A university group that teaches hydraulics and mobile robotics needs a hydraulic wheel-legged platform. It carries instruments and small goods on a level surface, rolls across halls and paved yards, and steps over kerbs that would stop a trolley. Students will work beside it, open it and repair it. It must run without a trailing cable. If power is cut, every leg must stay where it is, standing or lifted, and a stop must be within reach from either side.

The goods come in pieces up to 500 mm long. The sites are dry but dusty, at 5 to 35 °C. Controls run on the laboratory's usual 24 V.

The maker is a small special-machine builder. It has machining, sheet-metal, welding and assembly shops, suppliers of castings, forgings, mouldings, extrusions, coatings and circuit boards, and the usual component catalogues.

| Need | Target or limit |
|---|---|
| Volume | 2 a year |
| Build cost | €40,000 each |
| Payload, spread evenly | 100 kg |
| Loading area | at least 0.85 m² |
| Loading height, lowest | 700 mm or less |
| Loading height, highest | 950 mm or more |
| Time from lowest to highest, laden | 30 s or less |
| Obstacle | 200 mm step |
| Speed on the level | at least 0.3 m/s |
| Ramp, laden, up and down | 5° |
| Turning radius, surface raised | 7.5 m or less |
| Floor space, surface raised, straight | 2.5 x 1.1 m |
| Mass, empty | 300 kg or less |
| Running time, pump at full power | 40 min |

# The design

## What the legs must carry

I allow 200 kg for the machine, so 300 kg laden, or 736 N on each of four legs. Three cases govern:

- **Deck low.** The legs spread, and the wheels' lever about the hip is longest.
- **One leg lifted.** Two diagonal legs then carry nearly everything, 1,472 N each.
- **The 5° ramp.** This sizes the wheel drive.

## Turning a long machine, and balancing it on three legs

| Choice | Taken | Alternative | Why it loses |
|---|---|---|---|
| Steering | two tables folding about a vertical hinge | rigid frame, skid steering | dragging the wheels round takes 4 x 736 N x 0.7 x 0.99 m = 2.0 kN m; the drives give about 0.16 |
| Leg | swinging beam and upright | telescopic column | the travel fits, but it needs machined sliding guides and cannot move a foot fore and aft |
| Wheel drive | one motor for each pair | a motor in each wheel | four more motors and eight more hoses |
| Frame | bolted stock profile | welded frame | needs a fixture and machining after welding, for two machines a year |

Folding also solves the balance. At the full 17°, each table turns 8.5° from the centre line. The wheel pairs move 991 x sin 8.5° = 146 mm sideways and the deck middles only 54 mm. The payload thus lies 92 mm toward one side of the feet, and a leg on the other side can lift.

Each deck is 600 x 800 mm. The goods are short enough to stand on one deck, so the 125 mm gap between them is acceptable.

## Lifting from the lowest deck

The beam is 750 mm long and the knee sits 732 mm from the hip. With the deck at 600 mm and the uprights drawn in, the axle lies 775 mm out from the hip and the lift cylinder has a 210 mm lever:

736 N x 775 / 210 = 2.7 kN

At 35 bar a 25 mm bore gives 1.7 kN and fails. A 32 mm bore gives 2.8 kN, so the lift cylinder is 32/16 x 200.

The load needs 34 bar, and I allow 4 for seals, hoses and valves. The pump sees the mean of five divider sections, one of them unloaded: 4 x 38 / 5 = 30 bar, plus 5 for divider and trunk. That is 35 of its 42 bar relief setting. The pump runs at half speed here to keep the flow losses down.

On two diagonal legs the trapped pressure doubles to 68 bar; I allow 80. The check valves relieve at 120 bar, and all cylinders are designed for that: the barrels' thinnest wall then sees 12 x 34 / (2 x 3) = 68 MPa, where 304 yields at 205, and the lift rod pushes with 9.7 kN, where about 17 would buckle it.

A second cylinder, 25/12 x 100, swings the upright through 44° at the knee. Double pilot-operated checks hold both cylinders in both directions. A single check would let a lifted leg fall. One-way restrictors in the elbows stop a load running ahead of its oil.

## The steering hinge

Two 25/12 cylinders act 360 mm each side of the hinge, cross-piped so that both directions are equal:

3.5 N/mm² x (491 + 378) mm² x 0.36 m = 1.1 kN m

Dragging one table's two wheel pairs sideways takes 2 x 736 x 0.7 x 0.99 = 1.0 kN m with the deck raised. If the empty machine weighs 230 kg it takes 1.1, all that the cylinders give, so steering at a standstill with full load is to be tested, and a higher setting than the steering relief valve's 35 bar worked out before release. With the deck low it takes at least 1.3, so there the machine steers only while rolling.

The hinge also stops the machine sagging in the middle. With the deck low the moment is about 1.1 kN m, after the weights of table and legs are deducted. Each table has two housed 207 bearings, 203 mm apart, so each takes 5.4 kN against a static rating of about 15. The four are interleaved on one 35 mm shaft. Spacers and circlips carry the vertical shear.

With a leg lifted, the hinge passes 1,472 N x 0.36 m = 530 N m of twist. Two 10 mm spring pins, 150 mm apart, take 3.5 kN each at each hinge plate, so the joint does not rely on screw friction. A gusset ties the plate's lower end to the middle rail.

## Driving eight wheels with four motors

A 32 cm³ motor at 35 bar gives 18 N m, or 14 after losses. At the wheels' 130 mm radius that is 108 N a leg and 431 N in all. At 330 kg, the payload on an empty 230, the ramp takes 282 N and rolling about 97 N. At 0.8 l/min the wheels turn at 25 rpm, which is 0.34 m/s.

The motor drives the axle directly through a keyed hub. A bent bracket reaches over the inner tyre and takes its torque. The axle runs in two sealed 6004 bearings. If one wheel carries a whole diagonal load, its 16 mm end sees 1,472 N x 47 mm / 400 mm³ = 173 MPa, hence 42CrMo4.

## Materials and processes for two a year

The cost aim rules out dies and moulds. Shapes come from stock, a cutting program or a short machining job.

| Pieces | Material | Process and what it asks |
|---|---|---|
| Rails, beams, uprights | 6063-T6 profile, 40 x 80 | sawn, drilled, tapped in their own cores |
| Pivot brackets, axle carriers | 6061-T6 | milled; bores reamed in line |
| Valve blocks | 6061-T6 | milled, cross-drilled; every drilling starts at a face |
| Hinge plates, gussets | 6061-T6 | laser-cut, then counterbored or tapped |
| Decks, trays, panel, switch box, filter frames | 5052-H32 | laser-cut; the box folded |
| Corner and steering plates, motor brackets | S235 | laser-cut; the brackets bent |
| Pins, posts, hinge shaft, hubs | C45 | turned |
| Barrels | stainless 304 | drawn tube, threaded and honed |
| Rods | C45 | ground and hard chromed |
| Caps and glands; noses; pistons | C45; cast iron; 6061-T6 | turned |

Ten cylinders use only two bores, so caps, glands, pistons and seals repeat. Slot nuts clamp the hip brackets and articulation lugs; spring pins take the force along the grooves.

## Oil, power and wiring

The power unit lies in the front table's tray; the valve blocks and flow divider hang under it. Batteries and switch box belong to the rear table, which balances the two. A five-section gear divider gives each leg and the steering 0.8 l/min whatever the others carry. Six hoses run to each leg. The wheel motor's two hang from the beam, so they rise with it.

Four 18 Ah batteries in parallel feed an inverter, a frequency drive and the 370 W pump motor. Two 24 V banks of 7 Ah batteries keep control and valve coils apart. Two stop buttons, diagonally opposite, drop the pump and all 35 coils but leave the controller on. Cables cross close to the hinge with slack for full lock.

## Building and opening it

1. Build and test the cylinders.
2. Load the slot nuts and bolt up both frames.
3. Fill the trays and switch box on the bench, then lift them under the frames and bolt on gussets, hinge plates and hinge bearings.
4. Assemble the legs and pin them on.
5. Join the tables with the hinge shaft and hang the steering cylinders.
6. Pipe, wire and bleed, then fit decks and cover.

Six screws release a deck sheet. Every valve in the blocks then unscrews upward through a window in the tray. The switch box opens from below, and two screws outside release each of its three filter mats for washing. Only oil holds the deck up, and taking out a check valve lets a leg sink. A trestle under each frame must therefore carry the machine, with every wheel on the floor, before anyone undoes a valve or hose or works beneath; its height, and a place clear of what hangs under the frame, have to be worked out. The check valves can trap oil at up to 120 bar. Once the trestles carry, sixteen bleed screws let it off before a hose or valve is undone. They sit in the elbows at the valve blocks, one for each chamber of the leg cylinders.

## Check against the brief

| Target | Verdict |
|---|---|
| Payload 100 kg | 34 bar at the lift cylinders at the lowest deck, or 37 if the empty machine weighs 230 kg, when the pump sees 38 of its 42; hoses, oil, brakes, guard and larger batteries add to that, so raising the full load is to be tested |
| Area 0.85 m² | met, 0.96 m² in two halves |
| Heights 700 and 950 mm | met, 600 and 1,060 mm |
| Raise in 30 s | met by calculation: 174 mm at 8.3 mm/s is 21 s, plus 3 s for the uprights |
| Step 200 mm | 110 mm of lift stroke raises a wheel about 280 mm; balance to be tested |
| 0.3 m/s | 0.34 m/s before leakage in the motors; to be tested |
| 5° ramp | up: 379 of 431 N at 330 kg, starting on the ramp to be tested; down: 20 bar of back pressure holds 313 N against 282, which lasts to 330 x 313 / 282 = 366 kg laden; to be checked once the machine is weighed |
| Radius 7.5 m | met, 991 / tan 8.5° = 6.6 m to the middle between left and right wheels, 7.1 m over the outer wheels |
| Floor space | met, 2.24 x 0.97 m |
| Mass 300 kg | 200 kg allowed, but it may come nearer 230 before hoses, oil, brakes, guard and larger batteries; to be weighed |
| 40 min, no trailing cable | batteries on board, estimated 46 min for the pump when warm, but at 5 °C lead-acid batteries give about 85 %, or 39 min: missed; nor can the valve bank feed fourteen coils, 9.8 A, for 40 min, which takes 6.5 Ah, as its 7 Ah batteries give only about 4 at that current; larger batteries for both have to be worked out, then tested |
| Level deck | inclinometer and four separate lifts; control to be tested |
| Legs held without power; stops | met by the layout: checks on every leg cylinder, a stop on each side; slow sinking through leakage to be tested |
| Dust; 5 to 35 °C; 24 V | dust: rod wipers, sealed wheel bearings, and filter mats over the switch box's vents, which would otherwise let the dust in; the mats cost some cooling and need washing; heat in the box at 35 °C to be tested with the mats on; what cold oil loses in the hoses at 5 °C to be worked out; 24 V control met |
| €40,000 | not costed, so not shown; parts and shop hours are to be added up before release; stock profile, shared cylinder parts and one motor per wheel pair serve it |

Weak spots that must go:

- The wheels have no friction brake. Parked on a slope the machine creeps and must be chocked. A spring-applied brake on each axle must hold at least 400 kg x 9.81 m/s² x sin 5° x 0.13 m / 4 = 11.1 N m, for the 5° ramp with full load on a machine at its 300 kg limit; its room and its draw on the valve bank have to be worked out.
- The lift has little pressure in hand at the lowest deck. The pump's 42 bar leave about 42 for the load, enough for 300 x 42 / 34 = 370 kg laden. If the finished machine weighs over 270 kg, a larger lift bore and its slower lift have to be worked out.
- At full lock the table corners close to about 4 mm. Hands must stay clear. A flexible guard must close the gap on top, below and at both sides, bulging outward as the tables fold; its fit round the hinge, the steering cylinders and the stop buttons, which it must neither press nor hide, has to be worked out.

A weak spot I accept:

- With the deck at 600 mm the machine is 2.85 m long and its turning radius is 8.7 m.

I have still to draw the brakes, guard, trestles and larger batteries into the model that follows. All of them hold up its release.

design.py (build123d, millimetres) builds the pieces and their assembly, and ends with product, the parts list, where each made piece names the folder of its shop programs. Its other words: bodies: what moves as one, the first standing still; joins: how the copies of a body hold; joints: a tree, each at 0 in the pose drawn; stops: copies that meet at the end of a range; loops: pins that close a linkage; rolls: how it runs on the floor; cables: drawn only; order: each copy with the way it comes from, and how far; show: about six seconds of the product at work; along: threaded on before the wire is fixed; carries: the load of its use; yearly: how many are made in a year; spec: the ratings, loads, sizes and flows of such a product; drives: what moves each axis; tools: tool points with their payload. Part 1 of 5:

FILE: design.py
"""Hydraulic wheel-legged mobile table: two tables on a steering hinge, four legs, eight wheels."""

import math
from collections import defaultdict
from contextlib import contextmanager
from typing import NamedTuple

from build123d import *


X, Y, Z = Vector(1, 0, 0), Vector(0, 1, 0), Vector(0, 0, 1)
ORIGIN = Vector(0, 0, 0)
STANDING = (Align.CENTER, Align.CENTER, Align.MIN)
HANGING = (Align.CENTER, Align.CENTER, Align.MAX)
SIDES = (-1, 1)

# Threads. Screws and rod ends go in with thread locker, and caps, glands and noses with thread sealant
# Screws in the tapped aluminium of the trays and the panel are tightened to 2 N m (M5) and 1.2 N m (M4), no more
COARSE = {3: 0.5, 4: 0.7, 5: 0.8, 6: 1, 8: 1.25, 10: 1.5, 12: 1.75, 14: 2}
CORE = {3: 2.5, 4: 3.3, 5: 4.2, 6: 5, 8: 6.8, 10: 8.5, 12: 10.2, 14: 12, 9.73: 8.8, 19.05: 17.5}
CLEAR = {3: 3.4, 4: 4.5, 5: 5.5, 6: 6.6, 8: 9}
PORT, PORT_PITCH, PORT_STUD, FLUSH_L = 9.73, 0.907, 7, 8  # G1/8 oil ports; a flush plug is DIN 906 R1/8
CAVITY, CAVITY_PITCH = 19.05, 1.588  # 3/4-16 UNF cartridge cavities
DRILL_POINT = 118
EDGE_BREAK = 0.3  # chamfer on the cut edges of deck sheets, trays, hinge plates, valve blocks and the switch box

# Profile 40 x 80, groove 8
RAIL_W, RAIL_H, RAIL_R = 40, 80, 4
GROOVE_Y = RAIL_W / 2  # each groove and core from the middle of the wide face
GROOVE_OPEN, GROOVE_WIDE, GROOVE_LIP, GROOVE_DEEP, GROOVE_WALL = 8, 20, 4.5, 12.2, 2.5
CORNER_PORTS = [(sx * 14.5, sy * 34.5) for sx in SIDES for sy in SIDES]  # the stock section is the kind with four corner holes, which take M6
PROFILE_SKIN = 2.5
END_CAP_T = 4  # shuts the upper end of each leg beam
END_CAP_PEG, END_CAP_PEG_L, END_CAP_RIB, END_CAP_RIBS = 5.4, 12, 0.9, (3, 6, 9)  # its ribbed pegs
END_CAP_FIN_TAPER = 2  # the lead-in of the second peg's fins

# Tables; x runs outward from the hinge
TABLE_L, TABLE_W = 600, 800
DECK_TOP, DECK_T = 1060, 5
RAIL_TOP = DECK_TOP - DECK_T
RAIL_MID, RAIL_BOTTOM = RAIL_TOP - RAIL_H / 2, RAIL_TOP - RAIL_H
PILLOW_H, PILLOW_SLOTS, PILLOW_FOOT = 47.6, 127, 18  # UCP207
PILLOW_BOLTS = PILLOW_SLOTS + 2  # the washers clear the housing
HINGE_PLATE_W, HINGE_PLATE_H, HINGE_PLATE_T = 180, 310, 15
HALF_GAP = PILLOW_H + HINGE_PLATE_T
TABLE_END = HALF_GAP + TABLE_L
SIDE_RAIL_L, SIDE_RAIL_Y = TABLE_L - 2 * RAIL_W, (TABLE_W - RAIL_W) / 2
HIP_RAIL_L = 160  # doubles the side rail over the hip
CORNER_L, CORNER_T, CORNER_SCREW = 90, 5, 78
STOP_X, STOP_SCREWS, STOP_WAY = 49, 30, 6.6  # the stop button on its corner plate; its cable runs in through the side rail
DECK_SCREWS = [(HALF_GAP + x, s * SIDE_RAIL_Y) for x in (120, 300, 480) for s in SIDES]
HATCH_D, HATCH_FLANGE = 60, 68  # over the oil filler; in the rear deck, a finger hole to lift it by
TRAY_T, TRAY_END, TRAY_HALF = 5, 620, 315
TRAY_BOTTOM = RAIL_BOTTOM - TRAY_T
TRAY_EARS, TRAY_EAR_W = (160, 430), 56
TRAY_SCREWS = [(x, s * SIDE_RAIL_Y) for x in TRAY_EARS for s in SIDES]
SPINE_X, SPINE_W, SPINE_T = (575, TABLE_END - 2), 90, 10  # hangs the middle rail, which takes the hinge's moment, from the end rail
SPINE_SCREWS = [(SPINE_X[0] + 22, 0), *[(TABLE_END - RAIL_W / 2, s * 30) for s in SIDES]]
GROMMET_HOLE, GROMMET_BORE, GROMMET_FLANGE = 32, 26, 38
EARTH_AT = (HALF_GAP + RAIL_W / 2, 40)  # under each tray

# Steering
STEERING_LOCK, STEERING_ARM, STEERING_X, STEERING_Z = 17, 360, 260, 939
SHAFT_D, SHAFT_TOP, SHAFT_L = 35, 1052, 332
PILLOW_Z = {"front table": (1025, 822), "rear table": (973, 770)}  # interleaved
PILLOW_RING_L, PILLOW_SHORT = 42.9, 17.5  # an inner ring, and how much of it lies above the bearing's middle
HINGE_SPACER_D, HINGE_SPACER_L = 45, 9  # spacers and circlips pass the shear from table to table
HINGE_NUT_Y = 35
HINGE_PIN_Y, HINGE_PIN_GRIP = 75, 12  # two spring pins keep the hinge plate from turning on its rail when a leg is lifted; the grip is their length in the plate
GUSSET_L, GUSSET_H, GUSSET_T, GUSSET_WEB = 175, 220, 20, 35
GUSSET_BOLTS, GUSSET_BACK = (95, 125, 155), (70, 185)
GUSSET_SCREWS = [(HALF_GAP + x, 0) for x in GUSSET_BOLTS]
STEERING_PLATE_L, STEERING_PLATE_W, STEERING_PLATE_T, STEERING_PLATE_SCREWS = 140, 60, 10, 110
POST_D = 24
POT_Y, POT_Z, POT_FRONT, POT_REAR, POT_SLEEVE = -160, 956, HALF_GAP + RAIL_W / 2, 160, 20

# Legs
LEG_Y = TABLE_W / 2 - RAIL_H / 2
BEAM_L, UPRIGHT_L = 750, 166
HIP_X, HIP_DROP = 521, 51
HIP_ALONG, LIFT_ALONG, BEND_ALONG = 50, 655, 526  # pins, from the beam's upper end
HIP_RISE, LIFT_RISE = 31, 40  # hip pin and lift pin above the beam's face
KNEE_RISE, BEND_RISE, BEND_DROP = 30, 28, 170
LIFT_OUT, LIFT_UP = 62, 9  # the lift cylinder's upper pin, outside the end rail and above it
TYRE_D, TYRE_W, RIM_D, RIM_W, RIM_FLANGE, RIM_SHEET = 260, 80, 100, 55, 124, 2  # 3.00-4
WHEEL_Y, WHEEL_BOLTS = 86, 58
CARRIER_W, CARRIER_TOP, CARRIER_SEAT, CARRIER_R, CARRIER_LIP = 60, 37, 30, 20, 3  # the screws' heads lie clear of the bore
BEARING_BORE, BEARING_D, BEARING_W, BEARING_RING = 20, 42, 12, 27  # 6004, with two rubber seals
BEARING_FLOAT, BEARING_SHOULDER = 0.1, 37  # the axle and its bearings slide into one H7 bore, up to the lip; the retainer shuts them in
BEARING_OUT = RAIL_H / 2 - BEARING_FLOAT  # the bearings' outer faces
COUNTERBORE = 14  # for the head of an M8
RETAINER_W, RETAINER_T, RETAINER_BORE, RETAINER_PITCH = 52, 3, 37, 38
AXLE_D, AXLE_COLLAR, AXLE_THREAD, AXLE_OUT, AXLE_IN = 16, 25, 12, 127, 110
KEY_W, KEY_L, KEY_DEEP, KEY_Y = 5, 25, 3, 80  # DIN 6885
HUB_D, HUB_FLANGE, HUB_FLANGE_T, HUB_END, DRIVE_HUB_END, HUB_SCREW_Y = 30, 76, 10, 108, 138, 58
BRACKET_W, BRACKET_T, BRACKET_R, BRACKET_BRIDGE, BRACKET_SCREWS = 60, 5, 5, 142, (167, 190)
MOTOR_Y, MOTOR_D, MOTOR_L, MOTOR_SPIGOT, MOTOR_BOLTS, MOTOR_PORT_X = 150, 60, 118, 31.5, 45, 13

AXLE_Z = TYRE_D / 2
KNEE_TO_AXLE = CARRIER_TOP + UPRIGHT_L + KNEE_RISE
HIP = Vector(HIP_X, 0, RAIL_BOTTOM - HIP_DROP)
THIGH = Vector(BEAM_L + KNEE_RISE - HIP_ALONG, 0, -RAIL_W / 2 - HIP_RISE)  # hip to knee, along and across the beam
BEAM_SLOPE = math.degrees(math.asin((HIP.Z - AXLE_Z - KNEE_TO_AXLE) / THIGH.length) + math.atan2(THIGH.Z, THIGH.X))
BEAM = Pos(HIP) * Rot(0, BEAM_SLOPE, 0) * Pos(-HIP_ALONG, 0, THIGH.Z)
KNEE = (BEAM * Pos(BEAM_L + KNEE_RISE, 0, 0)).position
LIFT_TOP = Vector(TABLE_END + LIFT_OUT, 0, RAIL_TOP + LIFT_UP)
LIFT_FOOT = (BEAM * Pos(LIFT_ALONG, 0, RAIL_W / 2 + LIFT_RISE)).position
BEND_TOP = (BEAM * Pos(BEND_ALONG, 0, -RAIL_W / 2 - BEND_RISE)).position
BEND_FOOT = KNEE + Vector(-RAIL_W / 2 - BEND_RISE, 0, -BEND_DROP)


class Lug(NamedTuple):
    """A milled pivot bracket: a plate as wide as the profile, with one tongue or two cheeks."""
    ends: tuple  # of the plate, along x
    plate: float
    pin: tuple  # x, z
    radius: float
    roots: tuple  # where the flanks meet the plate
    cheeks: tuple  # inner and outer face, from the middle; inner 0 is a tongue
    bore: float
    screws: list
    screw: int = 8
    step: float = None  # the plate is LUG_SEAT thick beyond this x
    dowels: tuple = ()  # where spring pins stand
    dowel: tuple = (0, 0)  # a spring pin's length, and how much of it lies in the bracket


def grid(xs, ys=(-GROOVE_Y, GROOVE_Y)):
    return [(x, y) for x in xs for y in ys]


LUG_FILLET, LUG_SEAT, LEAD_IN = 8.5, 10, 0.5
HIP_PIN, KNEE_PIN, RAM_PIN, PIN_PLAY = 20, 16, 10, 0.05
RAM_CHEEKS = (8.1, 13.1)
# Slot nuts only clamp a bracket. Spring pins take the force along the grooves: at the hip up to 6 kN, on two pins through the profiles' cores,
# at an articulation lug up to 3 kN, on one pin through the profile's wall
DOWEL_D, DOWEL_WALL, DOWEL_SLOT, DOWEL_TAPER, LONG_DOWEL, SHORT_DOWEL = 10, 2, 1.2, 2.2, 40, 20  # ISO 8752
HIP_FORK = Lug((-40, 40), 10, (0, HIP_DROP), 19, (-27, 27), (28, 40), HIP_PIN, grid((-30, 30)), dowels=grid((0,)), dowel=(LONG_DOWEL, 10))
HIP_KNUCKLE = Lug((-50, 50), 10, (0, HIP_RISE), 20, (-23, 23), (0, 26.3), 23, grid((-40, 40)), dowels=grid((0,)), dowel=(LONG_DOWEL, 12))
KNEE_FORK = Lug((-20, 20), 8, (0, KNEE_RISE), 15, (-20, 20), (14.2, 26), KNEE_PIN, CORNER_PORTS, 6)
KNEE_KNUCKLE = Lug((-20, 20), 8, (0, KNEE_RISE), 15, (-20, 20), (0, 13), 18, CORNER_PORTS, 6)
LIFT_HEAD = Lug((-40, 45), 10, (RAIL_H / 2 + LIFT_UP, LIFT_OUT), 14, (6, 45), RAM_CHEEKS, RAM_PIN, grid((-GROOVE_Y, GROOVE_Y)))
LIFT_SHOE = Lug((-35, 65), 18, (0, LIFT_RISE), 13, (-15, 22), RAM_CHEEKS, RAM_PIN, grid((-22, 52)), step=36)
BEND_LUG = Lug((-26, 26), 10, (0, BEND_RISE), 13, (-15, 15), RAM_CHEEKS, RAM_PIN, grid((0,)), dowels=[(0, 0)], dowel=(SHORT_DOWEL, 10))
BACKING_T = 10
BUSHES = {HIP_PIN: (21.5, 30, 1.5), KNEE_PIN: (12, 24, 1)}  # length, flange, flange thickness
CIRCLIPS = {10: (9.6, 1, 3.3, 1.8, 1.5, 2.4), 16: (15.2, 1, 3.7, 2.2, 1.7, 3.3), 20: (19, 1.2, 4, 2.6, 2, 3.6), 35: (33, 1.5, 5.6, 3.9, 2.5, 5)}  # DIN 471: groove, thickness, lug, back, plier holes, gap


class Size(NamedTuple):
    """One bore of cylinder. All inner sizes"""
    bore: float
    rod: float
    outside: float
    thread: float  # cap and gland in the barrel
    nose_thread: float
    nose: float
    piston_thread: int
    pocket: float  # in the cap, for the piston's nut


class Ram(NamedTuple):
    size: Size
    stroke: float
    closed: float  # pin to pin


LARGE, SMALL = Size(32, 16, 40, 34, 26, 31, 10, 21), Size(25, 12, 32, 27, 22, 27, 8, 17)
LIFT_RAM = Ram(LARGE, 200, (LIFT_FOOT - LIFT_TOP).length - 200)  # the deck is at 600 after 174 of the stroke, where the controller stops it
BEND_RAM = Ram(SMALL, 100, 287)
STEERING_RAM = Ram(SMALL, 214, 407.4)
EYE_R, EYE_W, EYE_NECK, EYE_BUSH, SHIM_T, CAP_L = 13, 14, 17, 12, 1, 35
SPACER_D, SPACER_PLAY = 22, 0.15  # beside a rod end that carries a sensor: the rod can't roll on its ball
SPIGOT_L, SPIGOT_THREAD, SPIGOT_GROOVE, FINE_PITCH, RELIEF_W, RELIEF_DEEP = 16, 8.5, 11, 1, 2, 0.8
CORD, RING_GROOVE_W, RING_GROOVE_DEEP = 2, 2.8, 1.7
PISTON_L, PISTON_PLAY, WEAR_W, WEAR_T, WEAR_Z = 20, 0.3, 4, 1.5, (2, 14)
PISTON_GROOVE_W, PISTON_GROOVE_DEEP = 3.2, 3.75  # ISO 7425-1, from the bore
GLAND_L, GLAND_PORT, SEAL_Z, SEAL_GROOVE, SEAL_WALL, SEAL_H = 29, 8.5, 15, 6, 4, 5
NOSE_L, WIPER_H, WIPER_WALL, TAB_T, PORT_FLAT = 8, 3, 3, 1.5, 2
CAP_PORT = (EYE_NECK + CAP_L) / 2
ROD_PLAY, ROD_THREAD, ROD_THREAD_L, ROD_TAIL, TAIL_PLAY = 0.06, 10, 25, 33, 0.03
TAIL_CORD, TAIL_GROOVE_Z, TAIL_GROOVE_W, TAIL_GROOVE_DEEP = 1, 7, 1.4, 0.8  # seals the rod in the piston
ROD_END_H, ROD_END_GRIP, LOCK_NUT_H = 43, 16, 5
ROD_FLAT_L, ROD_FLATS = 7, {12: 10, 16: 13}  # a spanner holds the rod here while its nuts are tightened
SENSOR_X, SENSOR_BOX, SENSOR_SCREWS, WIRE_X, WIRE_OUTLET = 44, 30, 16, 62, 14
ANCHOR_W, ANCHOR_CRANK, ANCHOR_BACK, HOOK_HOLE = 9, 49, 35, 3  # the small anchor is cranked back, to leave 45 for the wire's hook
ELBOW_H, ELBOW_TAIL, HOSE_D, TRUNK_D = 16, 40, 8, 12  # DN4; DN6 from the pump and back to the tank
STAND_PIPE = 40  # a wheel motor's hose ends are so much longer
ORIFICES = {"Wide restrictor elbow": 0.7, "Restrictor elbow": 0.6, "Fine restrictor elbow": 0.45}  # they meter the oil that leaves a cylinder
PORT_ELBOWS = {"Lift": ("Restrictor elbow", "Wide restrictor elbow"), "Articulation": ("Wide restrictor elbow", "Fine restrictor elbow"), "Steering": ("Hose elbow",) * 2}  # cap, gland
SADDLE_ALONG, SADDLE_W, SADDLE_EAR, HOSE_PITCH = {"front table": 195, "rear table": 305}, 14, 5, 8.4  # holds four hoses under each beam

# Valve blocks, hung under the front tray. Sizes and drillings
BLOCK_H, VALVE_PITCH, VALVE_WINDOW = 70, 40, 35  # the tray leaves room for a socket of 24 round every valve
CAVITY_THREAD, CAVITY_SHOULDER, CAVITY_NOSE = 12.7, 18.2, 11  # size 08 cavities, with two or four ports
CAVITY_LANDS = {2: [(12.7, 29)], 4: [(15.88, 32.5), (14.27, 46.8), (12.7, 56)]}  # reamed: diameter, depth
MOUTH_D, MOUTH_DEEP, MOUTH_SLOPE = 20.6, 2.5, 15  # SAE J1926: the seat of the O-ring under the hexagon
LAND_LEAD_IN, LAND_SLOPE = 1.25, 20
FIRST, SECOND, THIRD, LOWEST = -14.3, -28.6, -42.9, -61  # levels: the side ports of a cavity, and the tank gallery under its nose
WAY_D, GALLERY_D, STAGGER, GAUGE_WAY, GAUGE_X = 6, 8, 6.5, 5, -77
COIL_D, COIL_H, VALVE_HEX, PLUG_W, PLUG_OUT, PLUG_Z = 36, 33, 8, 22, 27, 26
LEG_BLOCK, SMALL_BLOCK = (190, 84), (110, 46)
VALVE_X = [(k - 1.5) * VALVE_PITCH for k in range(4)]  # lift, articulation, drive, loading
LEG_BLOCKS = {"front right": (440, -240, 180), "rear right": (200, -240, 180), "front left": (440, -95, 0), "rear left": (200, -95, 0)}
STEERING_BLOCK_AT, BACK_BLOCK_AT = (165, 262), (315, 262)
DIVIDER_AT, DIVIDER, DIVIDER_PITCH = (592, -190), (170, 50, 55), 26
POWER_AT, POWER_EARS, MANIFOLD_L = Vector(338, 115, RAIL_BOTTOM + 7), 80, 40
PUMP_MOTOR_D, PUMP_MOTOR_L, TANK_D, TANK_L = 138, 213, 120, 170  # IEC 71; 1.8 litres
MANIFOLD_W, MOTOR_FLANGE, TANK_FLANGE, PUMP_L = 124, 8, 3, 66
FLANGE_SCREWS, PUMP_SCREWS = grid((-54, 54), (-54, 54)), grid((-19, 19), (10,))
FILLER_ALONG = MANIFOLD_L + TANK_L - 35
FILLER_AT = (POWER_AT.X + FILLER_ALONG, POWER_AT.Y)
LOOM_WAYS = [(320, -168), (240, 213)]

# Electrics, in and under the rear table
BATTERY, PUMP_BATTERY = (151, 94, 65), (181, 167, 76)  # 12 V 7 Ah and 12 V 18 Ah, lying on their sides
BATTERY_X, PUMP_BATTERY_X, BAY_Y = 187, 445, 196  # the bay on each side of the middle rail holds a pair of each, back to back
POST_RECESS = (26, 22, 26)  # a pump battery's posts stand in two corners
BAY_WINDOWS, BAY_WINDOW_W = [(176, 246), (298, 425), (465, 540)], 140  # from x to x: they air the batteries and lighten the tray
STRAP_W, STRAP_T, STRAP_R, STRAP_FOOT = 25, 1.5, 1.5, 24
STRAP_SCREW_Y = BATTERY[1] + 16
NEST_T, NEST_RIM, POST_X, POST_OUT, FUSE_OUT = 3, 8, 60, 6, 14
TILT_AT, UNIT_SCREWS = (570, 52), 44

# The switch box hangs under the battery tray, with its cover below. Places in it count from its middle, and z points down
BOX_AT, BOX, BOX_T = (407, -30), (330, 472, 120), 2
BOX_FRAME = Pos(*BOX_AT, TRAY_BOTTOM) * Rot(180, 0, 0)
BOX_RIM, BOX_FLANGE, BOX_GAP, BOX_SCREWS = 24, 17, 0.2, grid((-151, 151), (-210, 210))
COVER_T, COVER_OUT = 3, 10  # plastic, which lets the radio through; its screws lie so far outside the walls
COVER_SCREWS = grid([s * (BOX[0] / 2 + COVER_OUT) for s in SIDES], (-200, 0, 200)) + grid((-100, 100), [s * (BOX[1] / 2 + COVER_OUT) for s in SIDES])
ENTRY, ENTRY_Y, ENTRY_Z, ENTRY_HOLES = (112, 28), 110, 93, grid([13 * (k - 3.5) for k in range(8)], (-6, 6))
WALL_UNITS, WALL_UNIT_Z, WALL_HOLE = {"Main switch": -72, "Charge socket": -180}, 47, 24  # y; in the end wall, worked from outside
VENT, VENT_PITCH, VENT_Z = (6, 50), 16, 60
FILTER, FILTER_T, FILTER_FRAME_T, FILTER_WINDOW, FILTER_PITCH = (156, 62), 4, 1.5, (58, 52), 140  # a mat outside each row of vents, squeezed from 5 to 4 by its frame
FILTER_SCREWS = grid((-FILTER_PITCH / 2, FILTER_PITCH / 2), (0,))
BOX_EARTH, PANEL_EARTH = (10, 95), (40, -80)
PANEL_INSET, PANEL_T, PANEL_WAY = 6, 5, 40
CONTROL_ROW, SWITCH_ROW, TERMINAL_ROW, POWER_ROW = -103, -19, 48, 83
DIN_W, DIN_H = 35, 7.5  # EN 60715
DIN_RAILS = {"Controller rail": (CONTROL_ROW, 0, 454), "Switchgear rail": (SWITCH_ROW, -113, 234), "Breaker rail": (SWITCH_ROW, 54, 40), "Terminal rail": (TERMINAL_ROW, -166, 126)}  # x, y, length
INVERTER_AT, INVERTER = (POWER_ROW, 97), (120, 240, 70)
DRIVE_AT, DRIVE = (SWITCH_ROW, 153), (72, 128, 96)
BOARD_AT, BOARD, BOARD_SCREWS, BOARD_RISE, BOARD_PLUG = (101, -170), (50, 70, 1.6), grid((-20, 20), (-30, 30)), 10, 27
LEAD_WAYS = [(SWITCH_ROW, 18), (POWER_ROW, -78)]  # from the battery bay on each side of the middle rail


# ---------------------------------------------------------------- features


class Bore(NamedTuple):
    """A hole: "through", "blind" (with the drill's point), "flat", "ream", "tap" (blind) or "tap through"."""
    kind: str
    d: float
    at: Vector
    along: Vector
    depth: float
    sink: float = 0  # diameter of a 90 degree countersink


def pitch_of(d):
    return {**COARSE, PORT: PORT_PITCH, CAVITY: CAVITY_PITCH}[d]


def facing(at, z, x=None):
    return Location(Plane(at, x_dir=x, z_dir=z))


def point(frame, *at):
    return (frame * Pos(*at)).position


def way(frame, along):
    return point(frame, along) - frame.position


def spin(outline, mode=Mode.ADD):
    """Revolves a closed outline of (radius, z) about z."""
    with BuildSketch(Plane.XZ) as section:
        Polygon(*outline, align=None)
    revolve(section.sketch, axis=Axis.Z, mode=mode)


def solid(outline):
    """Closes a turned contour on the axis."""
    return [(0, outline[0][1]), *outline, (0, outline[-1][1])]


def peg(d, at, along, length, mode=Mode.ADD):
    with Locations(facing(at, along)):
        Cylinder(d / 2, length, align=STANDING, mode=mode)


def slab(xs, ys, zs, mode=Mode.ADD):
    with Locations((min(xs), min(ys), min(zs))):
        Box(*(abs(b - a) for a, b in (xs, ys, zs)), align=Align.MIN, mode=mode)


def hexagon(flats, at, along, length, mode=Mode.ADD):
    with BuildSketch(Plane(at, z_dir=along)) as section:
        RegularPolygon(flats / 2, 6, major_radius=False)
    extrude(section.sketch, amount=length, mode=mode)


def drill(bores):
    for bore in bores:
        d, depth = bore.d, bore.depth
        peg(d, bore.at, bore.along, depth, Mode.SUBTRACT)
        if bore.kind == "tap":
            d, depth = CORE[d], depth + 3 * pitch_of(d)
            peg(d, bore.at, bore.along, depth, Mode.SUBTRACT)
        if bore.kind in ("blind", "tap"):
            with Locations(facing(bore.at + bore.along * depth, bore.along)):
                Cone(d / 2, 0, d / 2 / math.tan(math.radians(DRILL_POINT / 2)), align=STANDING, mode=Mode.SUBTRACT)
        if bore.sink:
            with Locations(facing(bore.at, bore.along)):
                Cone(bore.sink / 2, 0, bore.sink / 2, align=STANDING, mode=Mode.SUBTRACT)


def downward(kind, d, spots, top, depth, sink=0):
    return [Bore(kind, d, Vector(x, y, top), -Z, depth, sink) for x, y in spots]


def plate(blank, thickness, bores=()):
    """A laser-cut blank, with the holes that are drilled afterwards."""
    with BuildPart() as piece:
        extrude(blank, amount=thickness, dir=Z)
        drill(bores)
    return piece.part


def ring(inside, outside, height):
    with BuildPart() as piece:
        Cylinder(outside / 2, height, align=STANDING)
        Cylinder(inside / 2, height, align=STANDING, mode=Mode.SUBTRACT)
    return piece.part


def turned(outline, bores=()):
    with BuildPart() as piece:
        spin(outline)
        drill(bores)
    return piece.part


# ---------------------------------------------------------------- profiles


def rail_section():
    lip, floor = RAIL_W / 2 - GROOVE_LIP, RAIL_W / 2 - GROOVE_DEEP
    knee = lip - GROOVE_WALL
    root = GROOVE_WIDE / 2 - knee + floor
    groove = [(GROOVE_OPEN / 2, RAIL_W / 2), (GROOVE_OPEN / 2, lip), (GROOVE_WIDE / 2, lip), (GROOVE_WIDE / 2, knee), (root, floor)]
    void = [(root, GROOVE_DEEP), (GROOVE_WIDE / 2 + 0.5, GROOVE_Y - knee - 0.5), (RAIL_W / 2 - PROFILE_SKIN, GROOVE_Y - knee - 0.5)]
    void += [(x, -y) for x, y in void[::-1]]
    with BuildSketch() as section:
        RectangleRounded(RAIL_W, RAIL_H, RAIL_R)
        with Locations(*[Pos(0, s * GROOVE_Y) * Rot(0, 0, 90 - 90 * s + turn) for s in SIDES for turn in (-90, 0, 90)]):
            Polygon(*groove[::-1], *[(-x, y) for x, y in groove], align=None, mode=Mode.SUBTRACT)
        Polygon(*void[::-1], *[(-x, y) for x, y in void], align=None, mode=Mode.SUBTRACT)
        with Locations((0, -GROOVE_Y), (0, GROOVE_Y)):
            Circle(CORE[8] / 2, mode=Mode.SUBTRACT)
        with Locations(*CORNER_PORTS):
            Circle(CORE[6] / 2, mode=Mode.SUBTRACT)
    return section.sketch


def core_threads(z, along, depth=22):
    return [Bore("tap through", 8, Vector(0, s * GROOVE_Y, z), along, depth) for s in SIDES]


def corner_threads(z, along):
    return [Bore("tap through", 6, Vector(x, y, z), along, 20) for x, y in CORNER_PORTS]


def cross_holes(*zs, d=CLEAR[8]):
    return [Bore("through", d, Vector(RAIL_W / 2, y, z), -X, RAIL_W) for z, y in grid(zs)]


def fork_dowel_hole(length):
    """Up through the lower core of a rail that ends at the end rail."""
    return Bore("through", DOWEL_D, Vector(0, -RAIL_H / 2, length - (TABLE_END - RAIL_W - HIP_X)), Y, LONG_DOWEL - HIP_FORK.plate)


def lug_dowel_hole(face, z):
    return Bore("through", DOWEL_D, Vector(face * RAIL_W / 2, 0, z), X * -face, PROFILE_SKIN)


GUSSET_HEADS = [Vector(0, RAIL_H / 2, x - RAIL_W) for x in GUSSET_BOLTS]
MIDDLE_RAIL_BORES = [Bore(kind, d, at, -Y, depth) for at in GUSSET_HEADS for kind, d, depth in (("flat", COUNTERBORE, GROOVE_DEEP), ("through", CLEAR[8], RAIL_H))]
# The side rails butt on the hinge rail and are screwed through it into their cores; the heads are sunk, clear of the other table at full lock
BUTT_SCREWS = grid((-SIDE_RAIL_Y, SIDE_RAIL_Y))
BUTT_BORES = [Bore(kind, d, Vector(RAIL_W / 2, y, TABLE_W / 2 + x), -X, depth)
              for x, y in BUTT_SCREWS for kind, d, depth in (("flat", COUNTERBORE, GROOVE_DEEP), ("through", CLEAR[8], RAIL_W))]
HINGE_PINS = grid((-HINGE_PIN_Y, HINGE_PIN_Y), (-GROOVE_Y,))
HINGE_PIN_HOLES = [Bore("through", DOWEL_D, Vector(RAIL_W / 2, y, TABLE_W / 2 + x), -X, RAIL_W) for x, y in HINGE_PINS]
CROSS_RAIL_ENDS = core_threads(0, Z, 13) + core_threads(TABLE_W, -Z, 13)
STOP_HOLE = Bore("through", STOP_WAY, Vector(RAIL_W / 2, 0, STOP_X - RAIL_W), -X, RAIL_W)
BEAM_DOWEL_HOLES = [*cross_holes(HIP_ALONG, d=DOWEL_D), lug_dowel_hole(1, BEND_ALONG)]
RAILS = {  # length, holes
    "End rail": (TABLE_W, cross_holes(*[TABLE_W / 2 + s * LEG_Y + y for s in SIDES for y in (-GROOVE_Y, GROOVE_Y)]) + CROSS_RAIL_ENDS),
    "Hinge rail": (TABLE_W, cross_holes(TABLE_W / 2) + HINGE_PIN_HOLES + BUTT_BORES + CROSS_RAIL_ENDS),
    "Side rail": (SIDE_RAIL_L, core_threads(0, Z) + core_threads(SIDE_RAIL_L, -Z) + [STOP_HOLE, fork_dowel_hole(SIDE_RAIL_L)]),
    "Middle rail": (SIDE_RAIL_L, core_threads(0, Z) + core_threads(SIDE_RAIL_L, -Z) + MIDDLE_RAIL_BORES),
    "Hip rail": (HIP_RAIL_L, core_threads(HIP_RAIL_L, -Z) + [fork_dowel_hole(HIP_RAIL_L)]),
    "Leg beam": (BEAM_L, cross_holes(*sorted({LIFT_ALONG + x for x, _ in LIFT_SHOE.screws})) + corner_threads(BEAM_L, -Z) + BEAM_DOWEL_HOLES),
    "Upright": (UPRIGHT_L, core_threads(0, Z) + corner_threads(UPRIGHT_L, -Z) + [lug_dowel_hole(-1, UPRIGHT_L + KNEE_RISE - BEND_DROP)]),
}


def rail(name):
    length, bores = RAILS[name]
    with BuildPart() as piece:
        extrude(rail_section(), amount=length)
        drill(bores)
    return piece.part


def make_end_rail():
    return rail("End rail")


def make_hinge_rail():
    return rail("Hinge rail")


def make_side_rail():
    return rail("Side rail")


def make_middle_rail():
    return rail("Middle rail")


def make_hip_rail():
    return rail("Hip rail")


def make_leg_beam():
    return rail("Leg beam")


def make_upright():
    return rail("Upright")


# ---------------------------------------------------------------- tables


def cut_outs(d, spots):
    with Locations(*spots):
        Circle(d / 2, mode=Mode.SUBTRACT)


def corner_blank():
    with BuildSketch() as blank:
        with Locations((0, -RAIL_H / 2)):
            RectangleRounded(CORNER_L, RAIL_H + DECK_T, 2, align=Align.MIN)
        cut_outs(CLEAR[8], grid((RAIL_W / 2, CORNER_SCREW)))
    return blank.sketch


def make_corner_plate():
    return plate(corner_blank(), CORNER_T)


STOP_PLATE_BORES = [Bore("through", CLEAR[4], Vector(STOP_X + s * STOP_SCREWS / 2, 0, 0), Z, CORNER_T, 9) for s in SIDES]
STOP_PLATE_BORES += downward("through", STOP_WAY, [(STOP_X, 0)], CORNER_T, CORNER_T)


def make_stop_plate():
    return plate(corner_blank(), CORNER_T, STOP_PLATE_BORES)


DECK_BORES = downward("through", CLEAR[5], DECK_SCREWS, DECK_T, DECK_T, 11.2)


def deck_blank():
    with BuildSketch() as blank:
        with Locations((HALF_GAP + TABLE_L / 2, 0)):
            RectangleRounded(TABLE_L, TABLE_W, 2)
        cut_outs(HATCH_D, [FILLER_AT])
    return blank.sketch


def make_deck_sheet():
    return plate(deck_blank(), DECK_T, DECK_BORES)


def tray_outline():
    with BuildSketch() as blank:
        with Locations(((HALF_GAP + TRAY_END) / 2, 0)):
            Rectangle(TRAY_END - HALF_GAP, 2 * TRAY_HALF)
        with Locations(*[(x, 0) for x in TRAY_EARS]):
            Rectangle(TRAY_EAR_W, TABLE_W - 10)
        with Locations((SPINE_X[0], 0)):
            Rectangle(SPINE_X[1] - SPINE_X[0], SPINE_W, align=(Align.MIN, Align.CENTER))
        fillet(blank.vertices(), 8)
        cut_outs(CLEAR[8], TRAY_SCREWS + SPINE_SCREWS + GUSSET_SCREWS)
    return blank.sketch


def spine_plate_blank():
    with BuildSketch() as blank:
        with Locations((SPINE_X[0], 0)):
            RectangleRounded(SPINE_X[1] - SPINE_X[0], SPINE_W, 8, align=(Align.MIN, Align.CENTER))
        cut_outs(CLEAR[8], SPINE_SCREWS)
    return blank.sketch


def make_spine_plate():
    return plate(spine_plate_blank(), SPINE_T)


def block_frame(x, y, turn=0):
    return Pos(x, y, TRAY_BOTTOM) * Rot(0, 0, turn)


def block_screws(size):
    """At both ends, clear of the galleries."""
    return [(s * (size[0] / 2 - 8), s * {LEG_BLOCK: 10, SMALL_BLOCK: 14}.get(size, 0)) for s in SIDES]


def on_tray(frame, spots):
    return [tuple(point(frame, x, y, 0))[:2] for x, y in spots]


LEG_CAVITIES = grid(VALVE_X, (-VALVE_PITCH / 2, VALVE_PITCH / 2))
SMALL_CAVITIES = grid((-VALVE_PITCH / 2, VALVE_PITCH / 2), (0,))
DIVIDER_FRAME = block_frame(*DIVIDER_AT, 90)
POWER_SCREWS = [(POWER_AT.X + MANIFOLD_L / 2, POWER_AT.Y + s * POWER_EARS) for s in SIDES]


def hydraulic_tray_blank():
    blocks = [(block_frame(*at), LEG_BLOCK, LEG_CAVITIES) for at in LEG_BLOCKS.values()]
    blocks += [(block_frame(*at), SMALL_BLOCK, SMALL_CAVITIES) for at in (STEERING_BLOCK_AT, BACK_BLOCK_AT)]
    with BuildSketch() as blank:
        add(tray_outline())
        for frame, size, cavities in blocks:
            with Locations(*on_tray(frame, [(0, 0)])):
                RectangleRounded(*[2 * reach + VALVE_WINDOW for reach in cavities[-1]], VALVE_WINDOW / 2 - 1, mode=Mode.SUBTRACT)
            cut_outs(CLEAR[8], on_tray(frame, block_screws(size)))
        cut_outs(CLEAR[8], on_tray(DIVIDER_FRAME, block_screws(DIVIDER)) + POWER_SCREWS)
        with Locations((POWER_AT.X - PUMP_MOTOR_L - 20, POWER_AT.Y)):  # the power unit lies in this window
            RectangleRounded(PUMP_MOTOR_L + MANIFOLD_L + TANK_L + 26, PUMP_MOTOR_D + 2, 8, align=(Align.MIN, Align.CENTER), mode=Mode.SUBTRACT)
        cut_outs(GROMMET_HOLE, LOOM_WAYS)
    return blank.sketch


HYDRAULIC_TRAY_BORES = downward("tap through", 5, [(POT_FRONT, POT_Y), EARTH_AT], TRAY_T, TRAY_T)


def make_hydraulic_tray():
    return plate(hydraulic_tray_blank(), TRAY_T, HYDRAULIC_TRAY_BORES)


def pair(at, spacing):
    return [(at[0], at[1] + s * spacing / 2) for s in SIDES]


BAYS = (-BAY_Y, BAY_Y)
STRAP_X = {BATTERY_X: "Battery strap", **{PUMP_BATTERY_X + s * PUMP_BATTERY[1] / 2: "Pump battery strap" for s in SIDES}}
TRAY_WAYS = on_tray(BOX_FRAME, LEAD_WAYS)
BATTERY_TRAY_BORES = [
    *downward("tap through", 5, [(POT_REAR, -POT_Y), EARTH_AT, *on_tray(BOX_FRAME, BOX_SCREWS)], TRAY_T, TRAY_T),
    *downward("tap through", 5, [spot for at in grid(STRAP_X, BAYS) for spot in pair(at, 2 * STRAP_SCREW_Y)], TRAY_T, TRAY_T),
    *downward("tap through", 4, pair(TILT_AT, UNIT_SCREWS), TRAY_T, TRAY_T)]


def battery_tray_blank():
    with BuildSketch() as blank:
        add(tray_outline())
        cut_outs(GROMMET_HOLE, TRAY_WAYS)
        for start, end in BAY_WINDOWS:
            with Locations(*grid((start,), BAYS)):
                RectangleRounded(end - start, BAY_WINDOW_W, 10, align=(Align.MIN, Align.CENTER), mode=Mode.SUBTRACT)
    return blank.sketch


def make_battery_tray():
    return plate(battery_tray_blank(), TRAY_T, BATTERY_TRAY_BORES)


# The hinge plate lies on z = 0, with y up the table from the middle of the rail.
HINGE_NUTS = grid((-HINGE_NUT_Y, HINGE_NUT_Y))
HINGE_SPINE = grid((0,))
HINGE_GUSSET = [(0, TRAY_BOTTOM - RAIL_MID - drop) for drop in GUSSET_BACK]
HINGE_SEAT = 6  # left under the sunk screw heads
PILLOW_LEVELS = [z - RAIL_MID for zs in PILLOW_Z.values() for z in zs]
HINGE_PLATE_BORES = [
    *downward("through", CLEAR[8], HINGE_NUTS + HINGE_SPINE + HINGE_GUSSET, HINGE_PLATE_T, HINGE_PLATE_T),
    *downward("flat", 15, HINGE_NUTS + HINGE_SPINE + HINGE_GUSSET, HINGE_PLATE_T, HINGE_PLATE_T - HINGE_SEAT),
    *downward("through", DOWEL_D, HINGE_PINS, HINGE_PLATE_T, HINGE_PLATE_T),
    *downward("flat", 15, grid((-20,), PILLOW_LEVELS), HINGE_PLATE_T, 3),  # room for the other table's grease nipples at full lock
    *downward("tap through", 14, grid((-PILLOW_BOLTS / 2, PILLOW_BOLTS / 2), PILLOW_LEVELS), HINGE_PLATE_T, HINGE_PLATE_T)]


def hinge_plate_blank():
    with BuildSketch() as blank:
        with Locations((0, RAIL_H / 2)):
            RectangleRounded(HINGE_PLATE_W, HINGE_PLATE_H, 6, align=(Align.CENTER, Align.MAX))
    return blank.sketch


def make_hinge_plate():
    return plate(hinge_plate_blank(), HINGE_PLATE_T, HINGE_PLATE_BORES)


GUSSET_BORES = [
    *[Bore("tap", 8, Vector(x, 0, GUSSET_T / 2), -Y, 21) for x in GUSSET_BOLTS],
    *[Bore("tap", 8, Vector(0, -drop, GUSSET_T / 2), X, 21) for drop in GUSSET_BACK]]


def gusset_blank():
    with BuildSketch() as blank:
        Polygon((0, 0), (0, -GUSSET_H), (GUSSET_WEB, -GUSSET_H), (GUSSET_L, -GUSSET_WEB), (GUSSET_L, 0), align=None)
        with BuildSketch(mode=Mode.SUBTRACT) as window:
            Polygon((GUSSET_WEB, -GUSSET_WEB), (GUSSET_WEB, 60 - GUSSET_H), (GUSSET_L - 45, -GUSSET_WEB), align=None)
            fillet(window.vertices(), 10)
    return blank.sketch


def make_gusset():
    return plate(gusset_blank(), GUSSET_T, GUSSET_BORES)


def chamfered(d, z0, z1, edge=LEAD_IN):
    return [(d / 2 - edge, z0), (d / 2, z0 + edge), (d / 2, z1 - edge), (d / 2 - edge, z1)]


def groove(r, z, width, depth):
    return [(r, z), (r - depth, z), (r - depth, z + width), (r, z + width)]


SHAFT_PLAY, SHAFT_FOOT, SHAFT_GROOVE_W = 0.04, SHAFT_TOP - SHAFT_L, CIRCLIPS[SHAFT_D][1] + 0.1
RING_TOPS = sorted(z + PILLOW_SHORT for zs in PILLOW_Z.values() for z in zs)
SHAFT_GROOVES = (RING_TOPS[0] - PILLOW_RING_L - SHAFT_GROOVE_W, RING_TOPS[-1])  # under the lowest ring and over the highest


def shaft_outline(d):
    ends = chamfered(d, 0, SHAFT_L, 1.5)
    return [*ends[:2], *[p for z in SHAFT_GROOVES for p in groove(d / 2, z - SHAFT_FOOT, SHAFT_GROOVE_W, (d - CIRCLIPS[SHAFT_D][0]) / 2)], *ends[2:]]


def make_hinge_shaft():
    return turned(solid(shaft_outline(SHAFT_D - SHAFT_PLAY)))


HINGE_SPACER_OUTLINE, HINGE_SPACER_BORE = chamfered(HINGE_SPACER_D, 0, HINGE_SPACER_L), SHAFT_D + 0.3


def make_hinge_spacer():
    return turned(HINGE_SPACER_OUTLINE + through_bore(HINGE_SPACER_BORE, 0, HINGE_SPACER_L))


STEERING_NUTS = [(s * STEERING_PLATE_SCREWS / 2, SIDE_RAIL_Y - STEERING_ARM) for s in SIDES]
STEERING_PLATE_BORES = downward("through", CLEAR[8], [(0, 0)], STEERING_PLATE_T, STEERING_PLATE_T, 17.9)


def steering_plate_blank():
    with BuildSketch() as blank:
        with Locations((0, TABLE_W / 2 - STEERING_ARM)):
            RectangleRounded(STEERING_PLATE_L, STEERING_PLATE_W, 5, align=(Align.CENTER, Align.MAX))
        cut_outs(CLEAR[8], STEERING_NUTS)
    return blank.sketch


def make_steering_plate():
    return plate(steering_plate_blank(), STEERING_PLATE_T, STEERING_PLATE_BORES)


# ---------------------------------------------------------------- pivots

PIN_FLOAT = 0.2


def pin_shank(d, grip):
    """From the head's face at z = 0 past the circlip's groove to the lead-in."""
    groove, thick, *_ = CIRCLIPS[d]
    r, start = (d - PIN_PLAY) / 2, grip + PIN_FLOAT
    end = start + thick + 0.1
    return [(r, 0), (r, start), (groove / 2, start), (groove / 2, end), (r, end), (r, end + 1.6), (r - 0.8, end + 2.4)]


def pin_outline(lug):
    return chamfered(lug.bore + 4, -3, 0)[:2] + [(lug.bore / 2 + 2, 0)] + pin_shank(lug.bore, 2 * lug.cheeks[1])


def make_hip_pin():
    return turned(solid(pin_outline(HIP_FORK)))


def make_knee_pin():
    return turned(solid(pin_outline(KNEE_FORK)))


def make_cylinder_pin():
    return turned(solid(pin_outline(BEND_LUG)))


POST_GRIP = EYE_W + 2 * SHIM_T
POST_L = RAIL_BOTTOM - STEERING_PLATE_T - STEERING_Z - (POST_GRIP + PIN_FLOAT) / 2
POST_OUTLINE = chamfered(POST_D, -POST_L, -4)[:2] + [(POST_D / 2, -5), (RAM_PIN / 2 + 2, 0)] + pin_shank(RAM_PIN, POST_GRIP)
POST_BORES = [Bore("tap", 8, Vector(0, 0, -POST_L), Z, 12)]


def make_steering_post():
    return turned(solid(POST_OUTLINE), POST_BORES)


def flank_top(lug, side, grow=0):
    """Where the flank on that side runs into the round end, moved out by grow."""
    dx, dz = lug.roots[side > 0] - lug.pin[0], lug.plate - lug.pin[1]
    turn = math.atan2(dz, dx) + side * math.acos(lug.radius / math.hypot(dx, dz))
    return lug.pin[0] + (lug.radius + grow) * math.cos(turn), lug.pin[1] + (lug.radius + grow) * math.sin(turn)


def lug_side(lug):
    with BuildSketch() as side:
        Polygon((lug.roots[0], lug.plate), (lug.roots[1], lug.plate), flank_top(lug, 1), flank_top(lug, -1), align=None)
        with Locations(lug.pin):
            Circle(lug.radius)
        with Locations((lug.ends[0], 0)):
            Rectangle(lug.ends[1] - lug.ends[0], lug.plate, align=Align.MIN)
        roots = [v for v in side.vertices() if abs(v.Y - lug.plate) < 1e-6 and lug.ends[0] + 1 < v.X < lug.ends[1] - 1]
        if roots:
            fillet(roots, LUG_FILLET)
    return side.sketch


def lug_bores(lug):
    outer = lug.cheeks[1]
    bores = [Bore("through", CLEAR[lug.screw], Vector(x, y, 0), Z, lug.plate) for x, y in lug.screws]
    bores += [Bore("through" if lug.cheeks[0] else "blind", DOWEL_D, Vector(x, y, 0), Z, lug.dowel[1]) for x, y in lug.dowels]
    if lug.step:
        bores += downward("flat", COUNTERBORE, [(x, y) for x, y in lug.screws if x < lug.step], lug.plate, lug.plate - LUG_SEAT)
    return bores + [Bore("ream", lug.bore, Vector(lug.pin[0], outer, lug.pin[1]), -Y, 2 * outer, lug.bore + 2 * LEAD_IN)]


def bracket(lug, cross_holes=()):
    inner, outer = lug.cheeks
    with BuildPart() as piece:
        with BuildSketch(Plane.XZ):
            add(lug_side(lug))
        extrude(amount=outer, both=True)
        if inner:
            Box(200, 2 * inner, 200, mode=Mode.SUBTRACT)
        slab(lug.ends, (-RAIL_H / 2, RAIL_H / 2), (0, lug.plate))
        if lug.step:
            slab((lug.step, lug.ends[1]), (-RAIL_H / 2, RAIL_H / 2), (LUG_SEAT, lug.plate), Mode.SUBTRACT)
        drill([*lug_bores(lug), *cross_holes])
    return piece.part


HIP_LOCK = Bore("tap through", 6, Vector(HIP_FORK.radius + 1.5, sum(HIP_FORK.cheeks) / 2, HIP_DROP), -X, 12)  # a set screw keeps the pin from turning


def make_hip_fork():
    return bracket(HIP_FORK, [HIP_LOCK])


def make_hip_knuckle():
    return bracket(HIP_KNUCKLE)


def make_knee_fork():
    return bracket(KNEE_FORK)


def make_knee_knuckle():
    return bracket(KNEE_KNUCKLE)


def make_lift_head():
    return bracket(LIFT_HEAD)


def make_lift_shoe():
    return bracket(LIFT_SHOE)


def make_articulation_lug():
    return bracket(BEND_LUG)


BACKING_BORES = downward("tap through", 8, LIFT_SHOE.screws, BACKING_T, BACKING_T)


def backing_blank():
    with BuildSketch() as blank:
        with Locations((sum(LIFT_SHOE.ends) / 2, 0)):
            RectangleRounded(LIFT_SHOE.ends[1] - LIFT_SHOE.ends[0], RAIL_H - 2 * RAIL_R, 3)
    return blank.sketch


def make_backing_plate():
    return plate(backing_blank(), BACKING_T, BACKING_BORES)


# ---------------------------------------------------------------- wheel units

RETAINER_SCREWS = grid(*[(-RETAINER_PITCH / 2, RETAINER_PITCH / 2)] * 2)
CARRIER_BORES = [
    Bore("ream", BEARING_D, Y * -RAIL_H / 2, Y, RAIL_H, BEARING_D + 2 * LEAD_IN),
    Bore("through", BEARING_SHOULDER, Y * (RAIL_H / 2 + CARRIER_LIP), -Y, CARRIER_LIP),
    *[Bore("tap", 4, Vector(x, -RAIL_H / 2, z), Y, 9) for x, z in RETAINER_SCREWS],
    *[Bore("flat", COUNTERBORE, Vector(0, s * GROOVE_Y, -CARRIER_W / 2), Z, CARRIER_W / 2 + CARRIER_SEAT) for s in SIDES],  # the two screws go in through these; plugs shut them
    *downward("through", CLEAR[8], grid((0,)), CARRIER_TOP, CARRIER_TOP - CARRIER_SEAT)]


def carrier_side():
    with BuildSketch() as side:
        with Locations((0, CARRIER_TOP)):
            Rectangle(CARRIER_W, CARRIER_TOP + CARRIER_W / 2, align=(Align.CENTER, Align.MAX))
        fillet(side.vertices().group_by(Axis.Y)[0], CARRIER_R)
        chamfer(side.vertices().group_by(Axis.Y)[-1], (CARRIER_W - RAIL_W) / 2)
    return side.sketch


def make_axle_carrier():
    with BuildPart() as piece:
        with BuildSketch(Plane.XZ.offset(RAIL_H / 2)):
            add(carrier_side())
        extrude(amount=-RAIL_H - CARRIER_LIP)
        drill(CARRIER_BORES)
    return piece.part


def retainer_blank():
    with BuildSketch() as blank:
        RectangleRounded(RETAINER_W, RETAINER_W, (RETAINER_W - RETAINER_PITCH) / 2)
        cut_outs(RETAINER_BORE, [(0, 0)])
        cut_outs(CLEAR[4], RETAINER_SCREWS)
    return blank.sketch


def make_bearing_retainer():
    return plate(retainer_blank(), RETAINER_T)


def threaded_end(d, shoulder, end, play=0):
    """A relief at the shoulder, the thread, and its chamfer; z rises from shoulder to end."""
    pitch = COARSE[d]
    crest, root, relief = (d - play) / 2, d / 2 - 0.7 * pitch, shoulder + round(1.5 * pitch + 0.2, 1)
    return [(root, shoulder), (root, relief), (crest, relief), (crest, end - pitch), (crest - pitch, end)]


def flipped(outline):
    return [(r, -z) for r, z in outline[::-1]]


AXLE_SEAT = BEARING_BORE + 0.01  # k5

def axle_half(end):
    seat, collar = BEARING_OUT - LEAD_IN, BEARING_OUT - BEARING_W
    r = (AXLE_D - 0.03) / 2
    return [(AXLE_COLLAR / 2, collar), (AXLE_SEAT / 2, collar), (AXLE_SEAT / 2, seat - LEAD_IN), (BEARING_BORE / 2 - LEAD_IN, seat), (r, seat), (r, end - 1), (r - 1, end)]


AXLE_OUTLINE = flipped(axle_half(AXLE_IN)) + axle_half(HUB_END - 2) + threaded_end(AXLE_THREAD, HUB_END - 2, AXLE_OUT)  # +z points outboard


def make_axle():
    with BuildPart() as piece:
        spin(solid(AXLE_OUTLINE))
        with BuildSketch(Plane.YZ.offset(AXLE_D / 2 - KEY_DEEP)):
            with Locations((0, -KEY_Y), (0, KEY_Y)):
                SlotOverall(KEY_L, KEY_W, rotation=90)
        extrude(amount=KEY_DEEP, mode=Mode.SUBTRACT)
    return piece.part


HUB_FACE = WHEEL_Y - RIM_SHEET
HUB_KEYWAY = AXLE_D / 2 + 2.3
WHEEL_STUDS = [tuple(point(Rot(0, 0, 45 + 90 * k), WHEEL_BOLTS / 2, 0, 0))[:2] for k in range(4)]
HUB_BORES = downward("tap through", 8, WHEEL_STUDS, HUB_FACE, HUB_FLANGE_T)
DRIVE_HUB_BORES = HUB_BORES + [Bore("tap through", 6, Vector(-HUB_D / 2, 0, HUB_SCREW_Y), X, HUB_D / 2 - 6)]


def hub_outline(end):
    neck, start = BEARING_RING / 2 - 0.5, BEARING_OUT  # the neck bears on the inner ring only
    return [(neck, start), (neck, start + 2), (HUB_D / 2, start + 4), (HUB_D / 2, HUB_FACE - HUB_FLANGE_T),
            *chamfered(HUB_FLANGE, HUB_FACE - HUB_FLANGE_T, HUB_FACE), (HUB_D / 2, HUB_FACE), *chamfered(HUB_D, HUB_FACE, end, 1)[2:]]


def through_bore(d, z0, z1):
    """A bore from z1 back to z0, with a lead-in at each end."""
    return [(d / 2 + LEAD_IN, z1), (d / 2, z1 - LEAD_IN), (d / 2, z0 + LEAD_IN), (d / 2 + LEAD_IN, z0)]


def hub(end, bores):
    with BuildPart() as piece:
        spin(hub_outline(end) + through_bore(AXLE_D, BEARING_OUT, end))
        slab((0, HUB_KEYWAY), (-KEY_W / 2, KEY_W / 2), (0, end), Mode.SUBTRACT)
        drill(bores)
    return piece.part


def make_wheel_hub():
    return hub(HUB_END, HUB_BORES)


def make_drive_hub():
    return hub(DRIVE_HUB_END, DRIVE_HUB_BORES)


BRACKET_TOP, BRACKET_FOOT = CARRIER_TOP + UPRIGHT_L, -MOTOR_D / 2 - 4
MOTOR_SCREWS = [tuple(point(Rot(0, 0, 90 + 120 * k), MOTOR_BOLTS / 2, 0, 0))[:2] for k in range(3)]


def folded_strip(line, thickness, radius, width, plane=Plane.YZ):
    """A strip across the plane, whose middle follows the line in it."""
    with BuildSketch(plane) as side:
        with BuildLine():
            FilletPolyline(*line, radius=radius + thickness / 2)
        trace(line_width=thickness)
    extrude(side.sketch, amount=width / 2, both=True)


def bracket_line():
    near, bridge, far = RAIL_H / 2 + BRACKET_T / 2, BRACKET_BRIDGE + BRACKET_T / 2, MOTOR_Y - BRACKET_T / 2
    return [(near, BRACKET_TOP), (near, bridge), (far, bridge), (far, BRACKET_FOOT)]


def make_motor_bracket():
    """Reaches from the upright over the inner tyre and takes the motor's torque; the axle is the y axis."""
    with BuildPart() as piece:
        folded_strip(bracket_line(), BRACKET_T, BRACKET_R, BRACKET_W)
        drill([Bore("through", CLEAR[8], Vector(0, RAIL_H / 2, z), Y, BRACKET_T) for z in BRACKET_SCREWS])
        drill([Bore("through", CLEAR[6], Vector(x, MOTOR_Y, z), -Y, BRACKET_T) for x, z in MOTOR_SCREWS])
        peg(MOTOR_SPIGOT + 0.2, Vector(0, MOTOR_Y, 0), -Y, BRACKET_T, Mode.SUBTRACT)
    return piece.part


# ---------------------------------------------------------------- cylinders: z along the rod, the pins along y, the ports toward +x


def barrel_length(ram):
    return 2 * SPIGOT_L + ram.stroke + PISTON_L


def barrel_mouth(size):
    """The inside of one end, from its face inward: lead-in, thread, and the cone that takes the O-ring in."""
    return [(size.thread / 2 + 0.3, 0), (size.thread / 2, 0.3), (size.thread / 2, SPIGOT_THREAD + 1), (size.thread / 2 - FINE_PITCH / 2, SPIGOT_THREAD + 1), (size.bore / 2, SPIGOT_GROOVE)]


def barrel(ram):
    length, mouth = barrel_length(ram), barrel_mouth(ram.size)
    return turned([(ram.size.outside / 2, 0), (ram.size.outside / 2, length), *[(r, length - z) for r, z in mouth], *mouth[::-1]])


def make_lift_barrel():
    return barrel(LIFT_RAM)


def make_articulation_barrel():
    return barrel(BEND_RAM)


def make_steering_barrel():
    return barrel(STEERING_RAM)


def spigot(size, z):
    """Screws into the barrel from the shoulder at z: relief, thread, pilot with its O-ring groove."""
    crest, pilot = size.thread / 2, (size.bore - ROD_PLAY) / 2
    outline = [*groove(crest, 0, RELIEF_W, RELIEF_DEEP)[1:], (crest, SPIGOT_THREAD - 0.7), (crest - 0.7, SPIGOT_THREAD), (pilot, SPIGOT_THREAD),
               *groove(pilot, SPIGOT_GROOVE, RING_GROOVE_W, RING_GROOVE_DEEP - ROD_PLAY / 2), (pilot, SPIGOT_L - LEAD_IN), (pilot - LEAD_IN, SPIGOT_L)]
    return [(r, z + h) for r, h in outline]


def port_face(size):
    return size.outside / 2 - PORT_FLAT


def cap_outline(size):
    return [(EYE_R, 0), (EYE_R, EYE_NECK), *chamfered(size.outside, EYE_NECK, CAP_L, 1)[:2], (size.outside / 2, CAP_L), *spigot(size, CAP_L)]


def cap_bores(size):
    return [Bore("flat", size.pocket, Vector(0, 0, CAP_L + SPIGOT_L), -Z, ROD_TAIL - PISTON_L + 1),
            Bore("blind", WAY_D, Vector(0, 0, CAP_L + SPIGOT_L), -Z, CAP_L + SPIGOT_L - CAP_PORT + 2),
            Bore("tap", PORT, Vector(port_face(size), 0, CAP_PORT), -X, port_face(size) - 4),
            Bore("ream", EYE_BUSH, Vector(0, EYE_W / 2, 0), -Y, EYE_W, EYE_BUSH + 2 * LEAD_IN)]


def port_flats(size, z0, z1):
    """The seat of the elbow, and a flat opposite for the spanner."""
    for s in SIDES:
        slab((s * port_face(size), s * size.outside), (-size.outside, size.outside), (z0, z1), Mode.SUBTRACT)


def cap(size):
    with BuildPart() as piece:
        Sphere(EYE_R)
        spin(solid(cap_outline(size)))
        for s in SIDES:
            slab((-2 * EYE_R, 2 * EYE_R), (s * EYE_W / 2, s * 2 * EYE_R), (-2 * EYE_R, EYE_NECK), Mode.SUBTRACT)
        port_flats(size, 0, CAP_L)
        drill(cap_bores(size))
    return piece.part


def make_large_cap():
    return cap(LARGE)


def make_small_cap():
    return cap(SMALL)


def gland_outline(size):
    return [*flipped(spigot(size, 0)), (size.outside / 2, 0), *chamfered(size.outside, 0, GLAND_L, 1.5)[2:]]


def gland_inside(size):
    """From the front: the nose's thread, the rod seal's open groove, and the oil's way round the rod."""
    thread, seal, way_r = size.nose_thread / 2, size.rod / 2 + SEAL_WALL, size.rod / 2 + 1
    return [(thread + 0.3, GLAND_L), (thread, GLAND_L - 0.3), (thread, SEAL_Z + SEAL_GROOVE), (seal, SEAL_Z + SEAL_GROOVE), (seal, SEAL_Z), (way_r, SEAL_Z), (way_r, -SPIGOT_L)]


def gland_bores(size):
    return [Bore("tap through", PORT, Vector(port_face(size), 0, GLAND_PORT), -X, port_face(size) - 3)]


def gland(size):
    """Its flats and port are marked out with cap and gland screwed home in their own barrel, so both ports face one way."""
    with BuildPart() as piece:
        spin(gland_outline(size) + gland_inside(size))
        port_flats(size, 0, GLAND_L)
        drill(gland_bores(size))
    return piece.part


def make_large_gland():
    return gland(LARGE)


def make_small_gland():
    return gland(SMALL)


NOSE_THREAD_L = GLAND_L + TAB_T - SEAL_Z - SEAL_GROOVE - 0.2


def nose_outline(size):
    crest = size.nose_thread / 2
    return [(crest - 0.7, -NOSE_THREAD_L), (crest, 0.7 - NOSE_THREAD_L), *groove(crest, -RELIEF_W, RELIEF_W, RELIEF_DEEP)[:3], (size.nose / 2, 0), *chamfered(size.nose, 0, NOSE_L, 1)[2:]]
